We need a water leak detection cable for server rooms: it lies under racks, in drip trays and along coolant pipes, and tells our detection module that there's water somewhere on it. Customers chain several, so each section needs a connector at both ends. I expect about 5,000 a year. Sell it as a 1 m section of cable, with at least 800 mm of that actually sensing. A puddle 2 mm deep and 50 mm long anywhere on that length has to trip it. Lying dry on a bare steel tray must not, and it should reset once wiped dry. The module puts up to 5 V AC and under 1 mA on two lines, with a 2 MΩ end plug closing the loop.

It has to fit our floor clips, which take a 6 mm round cable. Connectors must pass a 25 mm hole and be no more than 80 mm long, or they won't go round the tray corners. Keep a section under 80 g, because stick-on clips carry it on pipes. Coupled joints need IP67, 0 to 60 °C, and must survive a 40 N tug. Technicians swap sections by hand, no tools, often without a good view. The leader cable and end plug will follow whatever connector you design. It ships coiled in a 200 mm square bag.

Aim for €15 to make, tooling included over three years. We're an ordinary cable-assembly and plastics shop: turning, milling, presswork, injection and insert moulding, wire forming and heading, welding, soldering. Die casting, rubber, plating, wet chemistry and cable making come from suppliers.

The designer's answer:

**Finding a puddle, ignoring the tray**

The module only measures resistance between two lines. The simplest sensor is therefore two conductors that water can bridge. Separate probes would need one at least every 50 mm, so 16 or more on 800 mm, each with its own joints. An absorbent braid over two bare wires senses everywhere, but stays wet after it has been wiped. I choose two wires with conductive fluoropolymer jackets, bedded in the grooves of two twisted solid fluoropolymer strands. Nothing in that absorbs water.

The rope is 6 mm across, for the clips. The 0.9 mm wires run at 1.8 mm radius, so their outsides reach 2.25 mm, 0.75 mm below the crests, and a flat dry tray can't touch them. They are 3.6 − 0.9 = 2.7 mm apart. With a 20 mm lay each wire passes the underside once every 20 mm, so a 50 mm puddle 2 mm deep wets both wherever the rope lies on the floor.

A cable works supplies the rope cut to 1 m, with its ends sodium-etched, because nothing bonds to plain fluoropolymer and our wet chemistry goes out anyway.

**Joining two ropes by hand**

A bought connector with a cable gland is tempting. But a gland grips a round jacket, and this twist would leave two spiral leaks under it. The rope's end has to be moulded in, so I design the connector around that.

Each section has a male and a female end. The female carries a captive nut, M16 x 1.5, which needs no tools and can't be lost. Brass would be tougher, but a shell and nut made of it would add about 25 g to a 68 g product and break the 80 g limit. Both are glass-filled nylon, PA6-GF30.

For the seal I compare a ring in a groove round the nose with one squeezed endwise. A 2 mm cord squeezed to 1.5 mm inside the 10.8 mm bore needs a groove floor of 7.8 mm. The rooms for the sockets reach 8.4 mm across, so the groove would break into them. A larger nose would fix that, but the ring would still drag whenever the joint is pulled apart. Endwise it is: a stock 10 x 2 silicone O-ring on the 10.6 mm nose, against a flange. Stretched, its cord is 1.95 mm. The nose is 8.5 mm long and the bore 7.05 mm deep, so the nose bottoms with 1.45 mm left for the ring, a 26% squeeze however hard the nut is turned.

A key in the bore lines up the pins and takes the nut's torque. It starts 0.5 mm behind the rim and the pin tips lie 2 mm behind it, so the key leads by 1.5 mm. If the nose is turned wrongly it stands on the key, and the nut must not start then. Its first 1.5 mm is plain, which leaves its thread 0.5 mm short of the shell. An arrow on each grip shows the key's side.

**Contacts for less than a milliamp**

Such a small current won't break through oxide, so the contacts are gold plated. The pins are 1.5 mm brass C260, 5.6 mm apart. The sockets are phosphor bronze with two fingers, 8.4 mm long, closed to a 1.2 mm throat. Each finger is spread by 0.15 mm. With a section inertia of about 0.036 mm⁴ it presses with 3 × 110,000 × 0.036 × 0.15 / 8.4³ = 3 N. The pin enters the socket by 4 mm. It has 0.25 mm of play a side in the nose's entry holes against 0.19 mm at most between nose and bore, so the bore does the guiding.

Both contacts press in from behind to a collar, 2.8 mm seats in 2.77 mm holes. A knurl grips, and a plain land ahead of it keeps the sealing melt out. Their stems stand 5 mm behind the tail, where an iron can reach; the cup inside the tail is 11.5 to 14 mm deep and only 10 mm wide.

**Keeping water out from behind**

One thick shot round everything would be cheapest, but its pressure would act on bare 0.3 mm cores and their joints. I use two. First comes an inner seal of hot-melt polyamide at low pressure, filling the cup and enclosing the joints. Inside it the rope's lay is opened out until the strands stand 1.1 mm apart, so the melt surrounds each strand and wire singly. The spread strands measure 8.5 mm across, so the rope can't simply screw out. Air shut in the cup goes mostly into two wells in its floor, away from the contacts.

Then a TPU overmould covers seal, tail and 20 mm of closed rope. It fills a 0.4 mm deep groove in the tail, which carries a pull past the solder. At 40 N the groove's 13.6 mm² face sees about 3 MPa. Two rows of slots let the neck bend.

**Tools for 5,000 a year**

Here the cost aim decides. Both insulators get the same neck, groove and cup mouth, so one overmould tool serves both ends, each on its own locating plug. Pins are headed from wire, which wastes less metal than turning from the bar. Sockets start as headed blanks and are then turned, drilled and slit.

The male shell is moulded in split halves that form the thread, with a core from each end. The female's front slide forms nose and seal face without a seam. The nut gets a 16.2 mm relief behind its thread, because the squeezed ring grows to at least 14.7 mm across and the thread's bore is 14.65 mm. An unscrewing core can't form that relief, so the nut is moulded on a collapsing core.

**Order of assembly**

Press in the contacts and slide the nut on from behind. Open out and trim the rope's ends, solder, and test continuity. Mould the inner seals, then the overmoulds with the nut held forward. Stretch the ring on, test dry and wet, coil and tie. One turn of rope would be some 300 mm across; two and a half turns bring the loop to about 120 mm, held by two bought nylon ties. Those have to be cut, right beside the sensing wires, by a technician who should need no tool, so plastic-covered twist ties must replace them before release.

**Check against the brief**

- Sensing length: met for the exposed length only. The wires' bared ends reach 44.5 mm into each boot, so 1,000 − 2 × 44.5 = 911 mm is exposed. For 800 mm to sense, clips must bring the rope down to the floor within 55 mm of each boot; their places are still to be worked out.
- Puddle: to be tested, also for the reading with real tap water. Both wires are wetted where the rope lies on the floor, but beside a joint the nut holds it up by nearly 7 mm, so a clip has to press it down there.
- Dry steel tray: met on a flat surface, with 0.75 mm clearance. Swarf could still bridge the wires.
- Reset after wiping: to be tested; nothing in the rope absorbs water.
- 5 V and under 1 mA on two lines: met, with two separate conductors.
- 6 mm clips: to be tested. The rope is 6 mm over its crests, but only 4.5 mm across the wires.
- 25 mm hole: met, 19.8 mm over the nut's ribs.
- 80 mm length: met for each connector, 71.5 mm with the nut forward. A coupled pair is 135 mm long, so sections are coupled after they are laid.
- 80 g: met, about 68 g, of which the strands are 18.7 mm² × 1 m × 1.75 g/cm³ = 33 g. FEP or PTFE, at about 2.15 g/cm³, would bring it to some 76 g, so the grade must be fixed with the cable works.
- 0 to 60 °C: materials are specified for −10 to 70 °C; the moulded joints are to be tested.
- IP67 coupled: to be tested. With nose, bore and cord all at their limits the squeeze runs from 15 to 35%.
- 40 N tug: to be tested. The bond to the etched rope can't be proved by a sum.
- Swap by hand: met at the joint, with a captive nut and just over three turns. Finding the key without a good view, by feeling for the 0.3 mm raised arrow, has yet to be tried. Not yet met for a new section, whose coil can't be opened without a cutter.
- 200 mm bag: met, about 165 mm over coil and connectors.
- €15: not costed. The shared overmould tool, headed contacts and stock ring serve it, but rope, parts, labour and the tools' share over 15,000 sections must be quoted and added up before release.

Some weak spots stay open. Each coupled joint leaves at least 135 mm that doesn't sense. Uncoupled ends aren't sealed. Of the moulded pieces, only the insulators are specified as V0 grade; nut, boots and inner seals are not. I must ask you whether your server rooms allow that, and the gaps at the joints.

design.py (build123d, millimetres) builds the pieces and their assembly, and ends with product, the parts list, where each made piece names the folder of its shop programs. Its other words: bodies: what moves as one, the first standing still; joins: how the copies of a body hold; joints: a tree, each at 0 in the pose drawn; flexible: thin and springy; stops: copies that meet at the end of a range; cables: drawn only; order: each copy with the way it comes from, and how far; show: about six seconds of the product at work; in_place: wound, tied or threaded where it sits; yearly: how many are made in a year; spec: the ratings, loads, sizes and flows of such a product; tools: tool points with their payload; tolerances: datums, sizes and fits that matter, by piece.

FILE: design.py
"""Liquid leak detection cable, 1 m, coiled and tied, with a keyed two-pole M16 connector at each end."""
import math
from functools import cache

from build123d import *


# Connector pieces share one frame: z along the axis toward the mate, 0 at the overmould's front, the key at +y.
DRAFT = 0.6
SLOPE = math.tan(math.radians(DRAFT))
FACE_Z = 20  # the male rim and the tip of the female nose
CONTACT_X = 2.8

# Rope, bought cut to length with its ends etched: two yellow cords in a left-hand twist, a sensing wire bedded in each groove
ROPE_D = 6
STRAND_D = 3.7  # the strands flatten against each other; they are drawn round and overlapping
STRAND_R = (ROPE_D - STRAND_D) / 2
WIRE_D, WIRE_R = 0.9, 1.8  # the wires lie below the crests
CORE_D = 0.3  # stranded 30 AWG conductor, bared at the ends
LAY, STEP = 20, 2.5
STRAND_ANGLES, WIRE_ANGLES = (90, 270), (0, 180)
# The lay is opened out inside each inner seal, so that the melt surrounds every strand and wire singly and the rope can't screw out
OPEN_Z, OPEN_L, STRAND_OPEN_R = -31, 10, 2.4
CUT_Z, STRIP_Z = -18.5, -13.5  # where the strands end, and the conductive jackets
STRAND_RS, WIRE_RS = (STRAND_R, STRAND_OPEN_R), (WIRE_R, CONTACT_X)

# Mating faces: thread ISO 261 M16 x 1.5, 6H/6g; nose, key and contacts are the maker's own
THREAD_D, PITCH = 16, 1.5
CREST_D, SHELL_FLANK_D, ROOT_D = 15.9, 14.92, 14.3  # the shell's thread: major, pitch and minor diameter
MAJOR_D, NUT_FLANK_D, MINOR_D = 16.2, 15.12, 14.65  # the nut's
NOSE_D, BORE_D = 10.6, 10.8  # the bore guides the nose before the pins reach it
FUNNEL_D, FUNNEL_L = 11.5, 1
KEY_W, KEY_R, KEY_BACK = 1.4, 4.1, 0.5
KEYWAY_W, KEYWAY_R = 1.6, 3.8
RING_BORE, RING_CORD = 10, 2
RING_FITTED = RING_CORD * math.sqrt((RING_BORE + RING_CORD) / (NOSE_D + RING_CORD))
RING_SQUEEZED = 1.45  # what is left for the ring when the nose meets the shell's floor: 26% squeeze, 15% at least
SEAL_BAND = 0.07  # plus or minus, on the nose's length and the bore's depth

# Neck and tail of both insulators
NECK_D = 12.5
TAIL_Z = -5
CUP_D, FEMALE_CUP_Z, MALE_CUP_Z = 10, 6.5, 9  # the cup that the inner seal fills: its mouth and its floor at each end
LOCK_Z, LOCK_W, LOCK_DEPTH, LOCK_RIB = -2.5, 2, 0.4, 2  # the groove that the overmould fills
HOLE_D, HOLE_LEAD = 2.77, 0.1  # the contacts' seats
WELL_D, WELL_Y = 2.4, 2.9  # two core-outs in the cup's floor, which take the shut-in air away from the contacts
FEMALE_WELL_ZS, MALE_WELL_ZS = (11.5, 17.5), (11.5, 11.5)  # where they end, on the key's side and opposite

# Female insulator
SEAT_Z = 11.5  # the flange's sealing face
FLANGE_D, FLANGE_T = 14.2, 2
ENTRY_D, ENTRY_L = 2, 0.7  # the pins pass these holes with more play than the nose has

# Male shell
FLOOR_Z = SEAT_Z + RING_SQUEEZED
COLLAR_D, COLLAR_Z, COLLAR_L = 17.8, 5.5, 5
COLLAR_RIBS, COLLAR_RIB_W, COLLAR_RIB_L, COLLAR_RIB_H = 8, 2, 3.2, 0.4
COLLAR_RIB_FLANK = 38  # shallow enough to leave the split mould
RUNOUT_D, THREAD_Z = 14, 11.5

# Contacts: z = 0 at the cup's floor. They are pressed home first, by a tube over the stem, and soldered behind the tail
PIN_D, PIN_L, PIN_TIP_R = 1.5, 9, 0.6
SHANK_D, SHANK_L, SHANK_LEAD = 2.8, 3, 0.9  # press seat
KNURL_ZS = (0.2, 1.5)  # the knurl bites into the hole; the plain land before it shuts out the melt
STOP_D, STOP_L = 3.9, 0.8
STEM_D, STEM_ROOT = 2, 0.2
LUG_Z = TAIL_Z - 5  # the stems' ends, in the connector's frame
LUG_BORE, LUG_DEPTH, LUG_SLOT = 1.2, 3.5, (0.6, 2.5)  # solder cup, slotted so that it vents and its fill shows
SOCKET_D, SOCKET_L, SOCKET_LEAD = 2.4, 12.5, 0.15
SOCKET_BORE, SOCKET_THROAT = PIN_D + 0.2, PIN_D - 0.3  # two fingers, closed at their tips, press on the pin with 3 N each
SLIT_W, SLIT_L = 0.8, 8.4

# Coupling nut
NUT_D, NUT_L = 19, 13
LIP_D, LIP_T = 12.9, 2
MOUTH_L = 1.5  # plain, so that the thread can't reach a shell that stands on its key
NUT_TURNS, LIP_R = 3.25, 0.5  # the thread ends before the ring, which has room to bulge behind it
NUT_THREAD_Z = NUT_L - MOUTH_L - (NUT_TURNS + 0.5) * PITCH
NUT_RIBS, NUT_RIB_W, NUT_RIB_H, NUT_RIB_Z, NUT_RIB_L = 8, 1.7, 0.4, 2.5, 8
NOTCHES, NOTCH_R, NOTCH_SIZE, NOTCH_DEPTH, NOTCH_ANGLE = 6, 8.8, (0.6, 1.4), 0.4, 8
NUT_TRAVEL = SEAT_Z - FLANGE_T - LIP_T

SEAL_D, SEAL_Z, SEAL_END_D = 11.2, -27, 8
SEAL_END_Z = OPEN_Z  # here, as at the boot's end, the strands lie side by side in the tool's parting

# Overmould
GRIP_D, GRIP_Z = 16.8, -29
BOOT_D, BOOT_Z, END_Z = 12.6, -34.5, -51
BEAD_D, BEAD_L, BEAD_STEP = 14.6, 2.5, (0.4, 0.7)
GROOVE_ZS, GROOVE_R, GROOVE_DEPTH = (-16.5, -19, -21.5, -24), 0.5, 0.3
SLOT_ZS, SLOT_W, SLOT_FLOOR_D, BRIDGE_W = (-40.7, -46), 2.3, 8, 2.6
ARROW = [(0, -2.7), (2.2, -5.8), (1, -5.8), (1, -8.8), (-1, -8.8), (-1, -5.8), (-2.2, -5.8)]
ARROW_H = 0.3

# Cable tie 2.5 x 100, round three passes of the rope
TIE_W, TIE_T, TIE_HEAD, TIE_HEAD_ANGLE = 2.5, 1, (3.2, 4.5, 4.5), -8
BUNDLE_R = ROPE_D / math.sqrt(3)
TIE_R = ROPE_D / 2 - 0.3  # drawn tight into the strands

# How it lies: the connectors, the ties, and the rope's five half turns between the ties
TILT, NUT_ROLL = 2.5, -10
FEMALE = Pos(-26.2, -72, 10.3) * Rot(Z=28) * Rot(X=90 + TILT) * Rot(Z=2)
MALE = Pos(26.4, -67.7, 9.7) * Rot(Z=-28.5) * Rot(X=90 + TILT) * Rot(Z=46)
LEFT_TIE = Pos(-54, -5.5, 8) * Rot(Z=14) * Rot(X=90) * Rot(Z=225)
RIGHT_TIE = Pos(53.5, -4, 8) * Rot(Z=-15) * Rot(X=90) * Rot(Z=30)
BACK_TOP = [(-57.5, 13, 12.5), (-47.5, 40.5, 12.5), (-18.5, 60.5, 13), (14.5, 59.5, 13.5), (44, 38, 12.5), (53, 14, 11)]
FRONT_TOP = [(41, -18.5, 11), (23.5, -30, 11), (-1.5, -35, 10.5), (-25.5, -30.5, 10.5), (-42, -19.5, 9)]
BACK_INNER = [(-51.5, 19.5, 7), (-40.5, 40, 4.5), (-5.5, 55.5, 3), (24.5, 52, 3), (50.5, 32, 3.5), (56, 12, 4)]
FRONT_LOW = [(47, -16.5, 4.5), (31, -28, 4), (3.5, -36, 3), (-33, -29.5, 4), (-51, -17.5, 5)]
BACK_OUTER = [(-59.5, 9, 5), (-49.5, 44.5, 4.5), (-18.5, 63.5, 3), (22.5, 63, 4), (51.5, 42.5, 6.5), (60, 13, 10)]

UP = (Align.CENTER, Align.CENTER, Align.MIN)


def at(place, *point):
    return (place * Pos(*point)).position


def contacts(z):
    return [Pos(x, 0, z) for x in (CONTACT_X, -CONTACT_X)]


def opened(z):
    """How far the lay is opened out, from 0 to 1."""
    return min(max((z - OPEN_Z) / OPEN_L, 0), 1)


def twist_at(z):
    return 360 / LAY * (max(OPEN_Z - z, 0) + OPEN_L / 2 * (1 - opened(z)) ** 2)


def slant(r):
    return math.degrees(math.atan(2 * math.pi * r / LAY))


def through(tie, corner, way):
    """Where a pass of the rope enters and leaves a tie; way 1 runs toward the front."""
    return [at(tie * Rot(Z=120 * corner), BUNDLE_R, 0, way * z) for z in (-TIE_W / 2, TIE_W / 2)]


def in_connector(angle, radii, z0, z1):
    """Points of a strand or wire between two levels; radii: in the lay, and opened out."""
    zs = [z0 + k * STEP for k in range(round((z1 - z0) / STEP) + 1)]
    return [at(Rot(Z=angle + twist_at(z)), radii[0] + (radii[1] - radii[0]) * math.sin(math.pi / 2 * opened(z)) ** 2, 0, z) for z in zs]


@cache
def coil():
    """The rope's axis from the female boot to the male, as places that twist with the lay."""
    route = [
        at(FEMALE, 0, 0, END_Z), *through(LEFT_TIE, 2, -1), *BACK_TOP, *through(RIGHT_TIE, 1, 1), *FRONT_TOP,
        *through(LEFT_TIE, 1, -1), *BACK_INNER, *through(RIGHT_TIE, 2, 1), *FRONT_LOW,
        *through(LEFT_TIE, 0, -1), *BACK_OUTER, *through(RIGHT_TIE, 0, 1), at(MALE, 0, 0, END_Z),
    ]
    axis = Edge.make_spline(route, (-Plane(FEMALE).z_dir, Plane(MALE).z_dir), scale=False)
    count = round(axis.length / STEP)
    across, planes = -Plane(FEMALE).y_dir, []
    for k in range(count + 1):
        along = axis % (k / count)
        across = (across - along * across.dot(along)).normalized()
        planes.append(Plane(axis @ (k / count), across, along))
    # The twist ends so that each wire joins a socket to the pin that mates with it.
    rest = math.degrees(math.atan2(across.dot(Plane(MALE).x_dir), across.dot(Plane(MALE).y_dir)))
    twist = rest - 360 * round(axis.length / LAY + rest / 360)
    return [plane.location * Rot(Z=twist * k / count) for k, plane in enumerate(planes)][1:-1]


def in_rope(angle, radii, end_z):
    """Points of a strand or wire from its female end to its male end."""
    female, male = (in_connector(a, radii, END_Z, end_z) for a in (180 - angle, angle))
    free = [at(place * Rot(Z=angle), radii[0], 0, 0) for place in coil()]
    return [at(FEMALE, p) for p in female[::-1]] + free + [at(MALE, p) for p in male]


def cord(points, d):
    """A round cord through the points, swept a turn at a time."""
    curve = Edge.make_spline(points, parameters=list(range(len(points))))
    turns = math.ceil(len(points) * STEP / LAY)
    path = Wire([curve.trim(k / turns, (k + 1) / turns) for k in range(turns)])
    with BuildPart() as swept:
        with BuildSketch(Plane(path @ 0, z_dir=path % 0)):
            Circle(d / 2)
        sweep(path=path)
    return swept.part


def carrier_strand(angle):
    """The way of one yellow cord, as points and directions."""
    points = in_rope(angle, STRAND_RS, CUT_Z)
    ways = [(b - a).normalized() for a, b in zip(points[:1] + points, points[1:] + points[-1:])]
    return [["cable", list(point), list(way)] for point, way in zip(points, ways)]


def make_sensing_wire(angle):
    points = in_rope(angle, WIRE_RS, STRIP_Z)
    jacket = cord(points, WIRE_D)
    with BuildPart() as wire:
        add(jacket)
        for end, place in ((points[0], FEMALE), (points[-1], MALE)):
            with BuildSketch(Plane(end, z_dir=Plane(place).z_dir).offset(-CORE_D)):
                Circle(CORE_D / 2)
            extrude(amount=LUG_Z + LUG_DEPTH - STRIP_Z + CORE_D)
    return wire.part


def rope_room(z0, z1):
    """The room that the closed rope takes in a connector between two levels."""
    with BuildSketch() as outline:
        for d, r, angles in ((STRAND_D, STRAND_R, STRAND_ANGLES), (WIRE_D, WIRE_R, WIRE_ANGLES)):
            with PolarLocations(r, 2, start_angle=angles[0] + twist_at(z0)):
                Ellipse(d / 2, d / 2 / math.cos(math.radians(slant(r))))
    return Pos(0, 0, z0) * Solid.extrude_linear_with_rotation(outline.face(), (0, 0, 0), (0, 0, z1 - z0), 360 * (z0 - z1) / LAY)


def cup_r(z):
    return CUP_D / 2 - (z - TAIL_Z) * SLOPE


@cache
def tail(cup_z):
    """Neck and tail of an insulator: a cup, with a broken groove that locks the overmould against pull and twist."""
    with BuildPart() as part:
        with BuildSketch(Plane.XZ):
            Polygon((CUP_D / 2, TAIL_Z), (NECK_D / 2, TAIL_Z), (NECK_D / 2, cup_z), (cup_r(cup_z), cup_z), align=None)
        revolve(axis=Axis.Z)
        with BuildSketch(Plane.XY.offset(LOCK_Z)):
            Circle(NECK_D)
            Circle(NECK_D / 2 - LOCK_DEPTH, mode=Mode.SUBTRACT)
            Rectangle(2 * NECK_D, LOCK_RIB, mode=Mode.SUBTRACT)
        extrude(amount=LOCK_W / 2, both=True, mode=Mode.SUBTRACT)
    return part.part


def wells(cup_z, ends):
    """The core-outs in a cup's floor."""
    with BuildPart() as part:
        for y, end in zip((WELL_Y, -WELL_Y), ends):
            with Locations((0, y, cup_z)):
                Cone(WELL_D / 2, WELL_D / 2 - (end - cup_z) * SLOPE, end - cup_z, align=UP)
    return part.part


def nose():
    """The outside of the female nose, with its keyway."""
    with BuildPart() as part:
        with Locations((0, 0, SEAT_Z)):
            Cone(NOSE_D / 2, NOSE_D / 2 - (FACE_Z - SEAT_Z) * SLOPE, FACE_Z - SEAT_Z, align=UP)
        fillet(part.edges().sort_by(Axis.Z)[-1], 0.4)
        with BuildSketch(Plane.XY.offset(FACE_Z)), Locations((0, KEYWAY_R + NOSE_D / 4)):
            RectangleRounded(KEYWAY_W, NOSE_D / 2, 0.4)
        extrude(amount=FLOOR_Z - FACE_Z, taper=DRAFT, mode=Mode.SUBTRACT)
    return part.part


def bore():
    """The room in the male shell, with its key."""
    with BuildPart() as part:
        with BuildSketch(Plane.XZ):
            Polygon((0, FLOOR_Z), (BORE_D / 2 - (FACE_Z - FUNNEL_L - FLOOR_Z) * SLOPE, FLOOR_Z), (BORE_D / 2, FACE_Z - FUNNEL_L),
                    (FUNNEL_D / 2, FACE_Z), (0, FACE_Z), align=None)
        revolve(axis=Axis.Z)
        with BuildSketch(Plane.XY.offset(FLOOR_Z)), Locations((0, KEY_R + NOSE_D / 4)):
            RectangleRounded(KEY_W, NOSE_D / 2, 0.3)
        extrude(amount=FACE_Z - KEY_BACK - FLOOR_Z, taper=DRAFT, mode=Mode.SUBTRACT)
    return part.part


def make_female_insulator():
    rear, front, core_outs = tail(FEMALE_CUP_Z), nose(), wells(FEMALE_CUP_Z, FEMALE_WELL_ZS)
    flange_z, fingers_z = SEAT_Z - FLANGE_T, FEMALE_CUP_Z + SHANK_L
    with BuildPart() as insulator:
        with BuildSketch(Plane.XZ):
            Polygon((0, FEMALE_CUP_Z), (NECK_D / 2, FEMALE_CUP_Z), (NECK_D / 2, flange_z), (FLANGE_D / 2, flange_z),
                    (FLANGE_D / 2, SEAT_Z), (0, SEAT_Z), align=None)
        revolve(axis=Axis.Z)
        add([rear, front])
        fillet(insulator.edges().sort_by_distance((0, -NOSE_D / 2, SEAT_Z))[0], 0.4)
        add(core_outs, mode=Mode.SUBTRACT)
        with Locations(*contacts(FEMALE_CUP_Z)):
            Cylinder(HOLE_D / 2, SHANK_L, align=UP, mode=Mode.SUBTRACT)
            Cylinder(ENTRY_D / 2, FACE_Z - FEMALE_CUP_Z, align=UP, mode=Mode.SUBTRACT)
            Cone(HOLE_D / 2 + HOLE_LEAD, HOLE_D / 2, 2 * HOLE_LEAD, align=UP, mode=Mode.SUBTRACT)
        with BuildSketch(Plane.XY.offset(fingers_z)), Locations(*contacts(0)):
            Circle(HOLE_D / 2)  # room for the fingers; its wall stops them before they are overbent
        extrude(amount=FACE_Z - ENTRY_L - fingers_z, taper=DRAFT, mode=Mode.SUBTRACT)
    return insulator.part


def thread_form(inner_d, flank_d, outer_d, turns):
    """M16 x 1.5, right hand: the groove of the shell, or the ridge of the nut."""
    inner, outer = (PITCH / 4 + (d - flank_d) / 2 * math.tan(math.radians(30)) for d in (inner_d, outer_d))
    with BuildPart() as form:
        with BuildLine():
            Helix(PITCH, turns * PITCH, THREAD_D / 2)
        with BuildSketch(Plane.XZ):
            Polygon((inner_d / 2, -inner), (outer_d / 2, -outer), (outer_d / 2, outer), (inner_d / 2, inner), align=None)
        sweep(is_frenet=True)
    return form.part


def male_thread():
    groove = thread_form(ROOT_D, SHELL_FLANK_D, THREAD_D, 1)
    with BuildPart() as thread:
        with Locations((0, 0, THREAD_Z)):
            Cylinder(CREST_D / 2, FACE_Z - THREAD_Z, align=UP)
        chamfer(thread.edges().filter_by(GeomType.CIRCLE), 0.7)
        for k in range(-1, math.ceil((FACE_Z - THREAD_Z) / PITCH) + 1):
            with Locations(Pos(0, 0, THREAD_Z + k * PITCH) * Rot(Z=-90)):
                add(groove, mode=Mode.SUBTRACT)
    return thread.part


def make_male_shell():
    rear, thread, rooms = tail(MALE_CUP_Z), male_thread(), [bore(), wells(MALE_CUP_Z, MALE_WELL_ZS)]
    collar_end = COLLAR_Z + COLLAR_L
    with BuildPart() as rib:
        with BuildSketch(Plane.YZ.offset(COLLAR_D / 2 + COLLAR_RIB_H)), Locations((0, COLLAR_Z + COLLAR_L / 2)):
            Rectangle(COLLAR_RIB_W, COLLAR_RIB_L)
        extrude(amount=-1.5 * COLLAR_RIB_H, taper=COLLAR_RIB_FLANK - 90)
    with BuildPart() as shell:
        with BuildSketch(Plane.XZ) as half:
            Polygon((0, MALE_CUP_Z), (NECK_D / 2, MALE_CUP_Z), (NECK_D / 2, COLLAR_Z), (COLLAR_D / 2, COLLAR_Z),
                    (COLLAR_D / 2, collar_end), (RUNOUT_D / 2, collar_end), (RUNOUT_D / 2, THREAD_Z), (0, THREAD_Z), align=None)
            fillet(half.vertices().group_by(Axis.X)[-1], 0.3)
        revolve(axis=Axis.Z)
        with PolarLocations(0, COLLAR_RIBS):
            add(rib.part)
        add(rear)
        fillet(shell.edges().sort_by_distance((0, NECK_D / 2, COLLAR_Z))[0], 0.6)
        add(thread)
        add(rooms, mode=Mode.SUBTRACT)
        with Locations(*contacts(MALE_CUP_Z)):
            Cylinder(HOLE_D / 2, FLOOR_Z - MALE_CUP_Z, align=UP, mode=Mode.SUBTRACT)
            Cone(HOLE_D / 2 + HOLE_LEAD, HOLE_D / 2, 2 * HOLE_LEAD, align=UP, mode=Mode.SUBTRACT)
    return shell.part


@cache
def nut_inside():
    """The room in the nut, from its lip to its mouth: relief, thread and plain mouth."""
    ridge = thread_form(MINOR_D, NUT_FLANK_D, MAJOR_D + 0.1, NUT_TURNS)
    with BuildPart() as room:
        with Locations((0, 0, LIP_T)):
            Cylinder(MAJOR_D / 2, NUT_L - LIP_T, align=UP)
        fillet(room.edges().sort_by(Axis.Z)[0], LIP_R)
        with Locations(Pos(0, 0, NUT_THREAD_Z) * Rot(Z=45)):
            add(ridge, mode=Mode.SUBTRACT)
    return room.part


def make_coupling_nut():
    inside, parting, r = nut_inside(), NUT_RIB_Z + NUT_RIB_L, NUT_D / 2
    with BuildPart() as nut:
        with BuildSketch(Plane.XZ) as half:
            Polygon((LIP_D / 2, 0), (r - parting * SLOPE, 0), (r, parting), (r - (NUT_L - parting) * SLOPE, NUT_L), (LIP_D / 2, NUT_L), align=None)
            fillet(half.vertices().group_by(Axis.Y)[0].sort_by(Axis.X)[-1], 0.8)
            fillet(half.vertices().group_by(Axis.Y)[-1].sort_by(Axis.X)[-1], 0.3)
        revolve(axis=Axis.Z)
        with BuildSketch(Plane.XY.offset(parting)), PolarLocations(r, NUT_RIBS):
            Rectangle(2 * NUT_RIB_H, NUT_RIB_W)
        extrude(amount=-NUT_RIB_L, taper=DRAFT)
        with BuildSketch(Plane.XY.offset(NUT_L)), PolarLocations(NOTCH_R, NOTCHES, start_angle=NOTCH_ANGLE):
            Rectangle(*NOTCH_SIZE)
        extrude(amount=-NOTCH_DEPTH, mode=Mode.SUBTRACT)
        add(inside, mode=Mode.SUBTRACT)
    return nut.part


def stem_outline(cup_z):
    """What pin and socket share, as radius and level: stem, stop collar and press seat."""
    return [(STEM_D / 2, LUG_Z - cup_z), (STEM_D / 2, -STOP_L - STEM_ROOT), (STEM_D / 2 + STEM_ROOT, -STOP_L), (STOP_D / 2, -STOP_L),
            (STOP_D / 2, 0), (SHANK_D / 2, 0), (SHANK_D / 2, SHANK_L)]


def stem(cup_z, front_d):
    """A contact up to the cone that leads its seat in, with the solder cup full."""
    with BuildPart() as part:
        with BuildSketch(Plane.XZ):
            Polygon((0, LUG_Z - cup_z), *stem_outline(cup_z), (front_d / 2, SHANK_L + SHANK_LEAD), (0, SHANK_L + SHANK_LEAD), align=None)
        revolve(axis=Axis.Z)
    return part.part


def solder_cup(cup_z):
    with BuildPart() as room:
        with Locations((0, 0, LUG_Z - cup_z)):
            Cylinder(LUG_BORE / 2, LUG_DEPTH, align=UP)
            Box(2 * STEM_D, *LUG_SLOT, align=UP)
    return room.part


def make_pin():
    rear, cup = stem(MALE_CUP_Z, PIN_D), solder_cup(MALE_CUP_Z)
    with BuildPart() as pin:
        Cylinder(PIN_D / 2, PIN_L, align=UP)
        fillet(pin.edges().sort_by(Axis.Z)[-1], PIN_TIP_R)
        add(rear)
        add(cup, mode=Mode.SUBTRACT)
    return pin.part


def make_socket(throat=SOCKET_THROAT):
    """With the bore as its throat: the blank, before the fingers are closed."""
    rear, cup = stem(FEMALE_CUP_Z, SOCKET_D), solder_cup(FEMALE_CUP_Z)
    root, r, closed = SOCKET_L - SLIT_L, SOCKET_BORE / 2, (SOCKET_BORE - throat) / 2
    with BuildPart() as finger:
        with BuildSketch(Plane.XY.offset(root)):
            Circle(SOCKET_D / 2)
            Circle(r, mode=Mode.SUBTRACT)
            with Locations((0, (SLIT_W + SOCKET_D) / 2)):
                Rectangle(SOCKET_D, SOCKET_D, mode=Mode.INTERSECT)
        extrude(amount=math.hypot(closed, SLIT_L), dir=(0, -closed, SLIT_L))
        with Locations(Pos(0, -closed, SOCKET_L) * Rot(X=180)):  # lead-in
            Cone(r + SOCKET_LEAD, 0, 0.6 * (r + SOCKET_LEAD), align=UP, mode=Mode.SUBTRACT)
    with BuildPart() as socket:
        Cylinder(SOCKET_D / 2, root, align=UP)
        add(rear)
        with Locations(Pos(0, 0, root) * Rot(X=180)):  # the drill's point
            Cone(r, 0, 0.6 * r, align=UP, mode=Mode.SUBTRACT)
        with PolarLocations(0, 2):
            add(finger.part)
        add(cup, mode=Mode.SUBTRACT)
    return socket.part


def make_seal_ring():
    with BuildPart() as ring:
        Torus((NOSE_D + RING_FITTED) / 2, RING_FITTED / 2)
    return ring.part

@cache
def seal_outside(cup_z):
    with BuildPart() as part:
        with BuildSketch(Plane.XZ):
            Polygon((0, cup_z), (cup_r(cup_z), cup_z), (CUP_D / 2, TAIL_Z), (SEAL_D / 2, TAIL_Z), (SEAL_D / 2, SEAL_Z),
                    (SEAL_END_D / 2, SEAL_END_Z), (0, SEAL_END_Z), align=None)
        revolve(axis=Axis.Z)
    return part.part


@cache
def wired_end(cup_z):
    """What an inner seal is moulded round: the rope's opened end, its bared cores and the contacts' stems."""
    cords = [cord(in_connector(angle, radii, OPEN_Z - 2 * STEP, end_z), d)
             for angles, radii, end_z, d in ((STRAND_ANGLES, STRAND_RS, CUT_Z, STRAND_D), (WIRE_ANGLES, WIRE_RS, STRIP_Z, WIRE_D)) for angle in angles]
    contact = stem(cup_z, PIN_D)
    with BuildPart() as part:
        add(cords)
        with Locations(*contacts(STRIP_Z - CORE_D)):
            Cylinder(CORE_D / 2, LUG_Z + LUG_DEPTH - STRIP_Z, align=UP)
        with Locations(*contacts(cup_z)):
            add(contact)
    return part.part


def make_inner_seal(cup_z, well_zs):
    """The wells are drawn full, without their cushions of air"""
    outside, insert = [seal_outside(cup_z), wells(cup_z, well_zs)], wired_end(cup_z)
    with BuildPart() as seal:
        add(outside)
        add(insert, mode=Mode.SUBTRACT)
    return seal.part


@cache
def overmould_outside():
    with BuildPart() as slots:
        with BuildSketch(Plane.XZ.offset(-BRIDGE_W / 2)):
            with Locations(*[(side * (BRIDGE_W + BOOT_D) / 2, z) for side in (1, -1) for z in SLOT_ZS]):
                Rectangle(BOOT_D, SLOT_W)
        extrude(amount=-BOOT_D / 2, taper=-2 * DRAFT)
        mirror(about=Plane.XZ)
        Cylinder(SLOT_FLOOR_D / 2, -2 * END_Z, mode=Mode.SUBTRACT)
    with BuildPart() as arrow:
        with BuildSketch(Plane.XZ):
            Polygon(*ARROW, align=None)
        extrude(amount=-GRIP_D)
        Cylinder(GRIP_D / 2 + ARROW_H, -2 * END_Z, mode=Mode.INTERSECT)
    with BuildPart() as body:
        with BuildSketch(Plane.XZ) as half:
            Polygon((0, END_Z), (BEAD_D / 2, END_Z), (BEAD_D / 2, END_Z + BEAD_L), (BOOT_D / 2, END_Z + BEAD_L), (BOOT_D / 2, BOOT_Z),
                    (GRIP_D / 2, GRIP_Z), (GRIP_D / 2, 0), (0, 0), align=None)
            fillet([v for v in half.vertices() if v.X > BOOT_D / 2 + 0.1], 0.7)
            with Locations((BOOT_D / 2, END_Z + BEAD_L)):
                Rectangle(2 * BEAD_STEP[0], 2 * BEAD_STEP[1])
            with Locations(*[(GRIP_D / 2 + GROOVE_R - GROOVE_DEPTH, z) for z in GROOVE_ZS]):
                Circle(GROOVE_R, mode=Mode.SUBTRACT)
        revolve(axis=Axis.Z)
        add(arrow.part)
        add(slots.part, mode=Mode.SUBTRACT)
    return body.part


@cache
def sealed_end():
    """What the overmould is moulded round: the tail, the inner seal and the rope."""
    parts = [tail(FEMALE_CUP_Z), seal_outside(FEMALE_CUP_Z), rope_room(END_Z - STEP, SEAL_END_Z + 1)]
    with BuildPart() as part:
        add(parts)
    return part.part


def make_overmould():
    outside, insert = overmould_outside(), sealed_end()
    with BuildPart() as overmould:
        add(outside)
        add(insert, mode=Mode.SUBTRACT)
    return overmould.part


def make_cable_tie():
    with BuildPart() as tie:
        with BuildSketch():
            RegularPolygon(BUNDLE_R, 3)
            offset(amount=TIE_R + TIE_T)
        extrude(amount=TIE_W / 2, both=True)
        head = Pos(BUNDLE_R, 0) * Rot(Z=TIE_HEAD_ANGLE) * Pos(TIE_R + TIE_HEAD[0] / 2, 0)
        with BuildSketch(), Locations(head):
            RectangleRounded(*TIE_HEAD[:2], 0.6)
        extrude(amount=TIE_HEAD[2] / 2, both=True)
        with Locations(head * Pos(TIE_HEAD[0] / 2, 0)):  # the stub of the cut tail
            Box(TIE_T, TIE_T, TIE_W)
        with BuildSketch():
            RegularPolygon(BUNDLE_R, 3)
            offset(amount=TIE_R)
        extrude(amount=TIE_W, both=True, mode=Mode.SUBTRACT)
    return tie.part


if __name__ == "__main__":
    pin, socket, overmould, tie = make_pin(), make_socket(), make_overmould(), make_cable_tie()
    assembly = Compound(children=[
        Location() * make_sensing_wire(WIRE_ANGLES[0]),  # Sensing wire A-1
        Location() * make_sensing_wire(WIRE_ANGLES[1]),  # Sensing wire B-1
        FEMALE * make_female_insulator(),  # Female insulator-1
        *[FEMALE * place * socket for place in contacts(FEMALE_CUP_Z)],  # Socket
        FEMALE * Rot(Z=NUT_ROLL) * make_coupling_nut(),  # Coupling nut-1
        FEMALE * Pos(0, 0, SEAT_Z + RING_FITTED / 2) * make_seal_ring(),  # Seal ring-1
        FEMALE * make_inner_seal(FEMALE_CUP_Z, FEMALE_WELL_ZS),  # Female inner seal-1
        FEMALE * overmould,  # Overmould-1
        MALE * make_male_shell(),  # Male shell-1
        *[MALE * place * pin for place in contacts(MALE_CUP_Z)],  # Pin
        MALE * make_inner_seal(MALE_CUP_Z, MALE_WELL_ZS),  # Male inner seal-1
        MALE * overmould,  # Overmould-2
        LEFT_TIE * tie,  # Cable tie-1
        RIGHT_TIE * tie,  # Cable tie-2
    ])

ROPE = "leak sensing cable, 6 mm twisted rope with two 30 AWG wires in conductive jackets, cut to 1 m, ends sodium-etched over 45 mm for bonding"
WIRES = ["Sensing wire A-1", "Sensing wire B-1"]
FEMALE_WAY, MALE_WAY = list(Plane(FEMALE).z_dir), list(Plane(MALE).z_dir)
FEMALE_BACK, MALE_BACK = list(-Plane(FEMALE).z_dir), list(-Plane(MALE).z_dir)
FEMALE_TOP, MALE_TOP = list(Plane(FEMALE).y_dir), list(Plane(MALE).y_dir)

product = {
    "name": "liquid leak detection cable",
    "yearly": 5000,
    "pieces": {
        "Sensing wire A": {"bought": ROPE, "material": "copper", "finish": "black plastic", "grams": 2},
        "Sensing wire B": {"bought": ROPE, "material": "copper", "finish": "black plastic", "grams": 2},
        "Female insulator": {"folder": "female_insulator", "material": "PA6-GF30 V0", "finish": "black plastic"},
        "Male shell": {"folder": "male_shell", "material": "PA6-GF30 V0", "finish": "black plastic",
                       "threads": [{"male": True, "d": THREAD_D, "pitch": PITCH, "from": [0, 0, FACE_Z], "to": [0, 0, THREAD_Z]}]},
        "Coupling nut": {"folder": "coupling_nut", "material": "PA6-GF30", "finish": "black plastic",
                         "threads": [{"male": False, "d": THREAD_D, "pitch": PITCH, "from": [0, 0, NUT_L - MOUTH_L], "to": [0, 0, NUT_THREAD_Z]}]},
        "Overmould": {"folder": "overmould", "material": "TPU", "finish": "black plastic"},
        "Pin": {"folder": "pin", "material": "brass C260", "finish": "gold"},
        "Socket": {"folder": "socket", "material": "phosphor bronze", "finish": "gold"},
        "Seal ring": {"bought": f"ORING {RING_BORE}x{RING_CORD}", "material": "silicone", "finish": "#b52d12 rubber"},
        "Female inner seal": {"folder": "female_inner_seal", "material": "TPE", "finish": "#b8862d plastic"},
        "Male inner seal": {"folder": "male_inner_seal", "material": "TPE", "finish": "#b8862d plastic"},
        "Cable tie": {"bought": "cable tie 2.5 x 100, nylon, 80 N", "material": "pa66", "finish": "white plastic", "grams": 0.3, "flexible": True},
    },
    "bodies": {"cable": ["Female insulator-1"], "nut": ["Coupling nut-1"]},
    "joins": [
        *[[f"Socket-{k}", "Female insulator-1", "press"] for k in (1, 2)],
        *[[f"Pin-{k}", "Male shell-1", "press"] for k in (1, 2)],
        [WIRES[0], "Pin-1", "solder"], [WIRES[0], "Socket-2", "solder"],
        [WIRES[1], "Pin-2", "solder"], [WIRES[1], "Socket-1", "solder"],
        *[["Female inner seal-1", copy, "overmould"] for copy in ("Female insulator-1", *WIRES)],
        *[["Male inner seal-1", copy, "overmould"] for copy in ("Male shell-1", *WIRES)],
        *[["Overmould-1", copy, "overmould"] for copy in ("Female insulator-1", "Female inner seal-1", *WIRES)],
        *[["Overmould-2", copy, "overmould"] for copy in ("Male shell-1", "Male inner seal-1", *WIRES)],
        ["Seal ring-1", "Female insulator-1", "press"],  # held by its own stretch
    ],
    # Unmated, the nut turns and slides freely; on the next cable's shell it is a screw, and squeezes the ring
    "joints": [{"name": "nut", "type": "turn-slide", "on": "cable", "moves": "nut", "at": list(FEMALE.position), "axis": FEMALE_WAY, "range": [0, NUT_TRAVEL]}],
    "stops": [{"joint": "nut.slide", "at": 0, "between": ["Coupling nut-1", "Overmould-1"]},
              {"joint": "nut.slide", "at": NUT_TRAVEL, "between": ["Coupling nut-1", "Female insulator-1"]}],
    "spec": {"volts": 5, "watts": 0.005, "grams": 68, "celsius": [-10, 70],
             "ip": 67,  # of the mated connectors: open ends are not sealed, and the rope is meant to get wet
             "mates": [["Male shell-1", "M16x1.5"], ["Coupling nut-1", "M16x1.5"]],
             "swap": {"pull": FEMALE_BACK, "grip": "Overmould-1", "release": "nut", "tools": False, "undo": ["Coupling nut-1"]},
             "amps": {"Pin-1": 0.001, "Socket-1": 0.001},
             "loads": [{"on": "Overmould-1", "newtons": 50, "way": FEMALE_WAY}]},
    # The ring's squeeze is set by the nose's length and the bore's depth.
    "tolerances": {
        "Female insulator": {"datums": [[0, -FLANGE_D / 2 + 0.5, SEAT_Z]], "features": [{"at": [0, -KEYWAY_R, FACE_Z], "place": SEAL_BAND}]},
        "Male shell": {"datums": [[0, -FUNNEL_D / 2 - 0.5, FACE_Z]], "features": [{"at": [0, -KEYWAY_R, FLOOR_Z], "place": SEAL_BAND}]},
    },
    "cables": [{"d": STRAND_D, "finish": "#f2c500 plastic", "through": carrier_strand(angle)} for angle in STRAND_ANGLES],
    "order": [
        {"group": "female", "steps": [{"put": ["Female insulator-1"]}, {"put": ["Socket-1", "Socket-2"], "from": FEMALE_BACK, "travel": 30},
                                      {"put": ["Coupling nut-1"], "from": FEMALE_BACK, "travel": 30}]},
        {"group": "male", "steps": [{"put": ["Male shell-1"]}, {"put": ["Pin-1", "Pin-2"], "from": MALE_BACK, "travel": 30}]},
        {"put": WIRES},
        {"put": ["@female"], "from": FEMALE_WAY, "travel": 10},
        {"put": ["@male"], "from": MALE_WAY, "travel": 10},
        # Seals and overmoulds are moulded in place; "from" is the way their tool closes
        {"put": ["Female inner seal-1"], "from": FEMALE_TOP, "travel": 15},
        {"put": ["Male inner seal-1"], "from": MALE_TOP, "travel": 15},
        {"put": ["Overmould-1"], "from": FEMALE_TOP, "travel": 20},
        {"put": ["Overmould-2"], "from": MALE_TOP, "travel": 20},
        {"put": ["Seal ring-1"], "from": FEMALE_WAY, "travel": 12},
        {"put": ["Cable tie-1", "Cable tie-2"], "in_place": "tied"},
    ],
    "show": [{"move": {"nut.slide": NUT_TRAVEL / 2}, "seconds": 1}, {"move": {"nut.slide": NUT_TRAVEL, "nut.turn": 900}, "seconds": 2},
             {"move": {"nut.slide": NUT_TRAVEL / 2, "nut.turn": 0}, "seconds": 2}, {"move": {"nut.slide": 0}, "seconds": 1}],
}
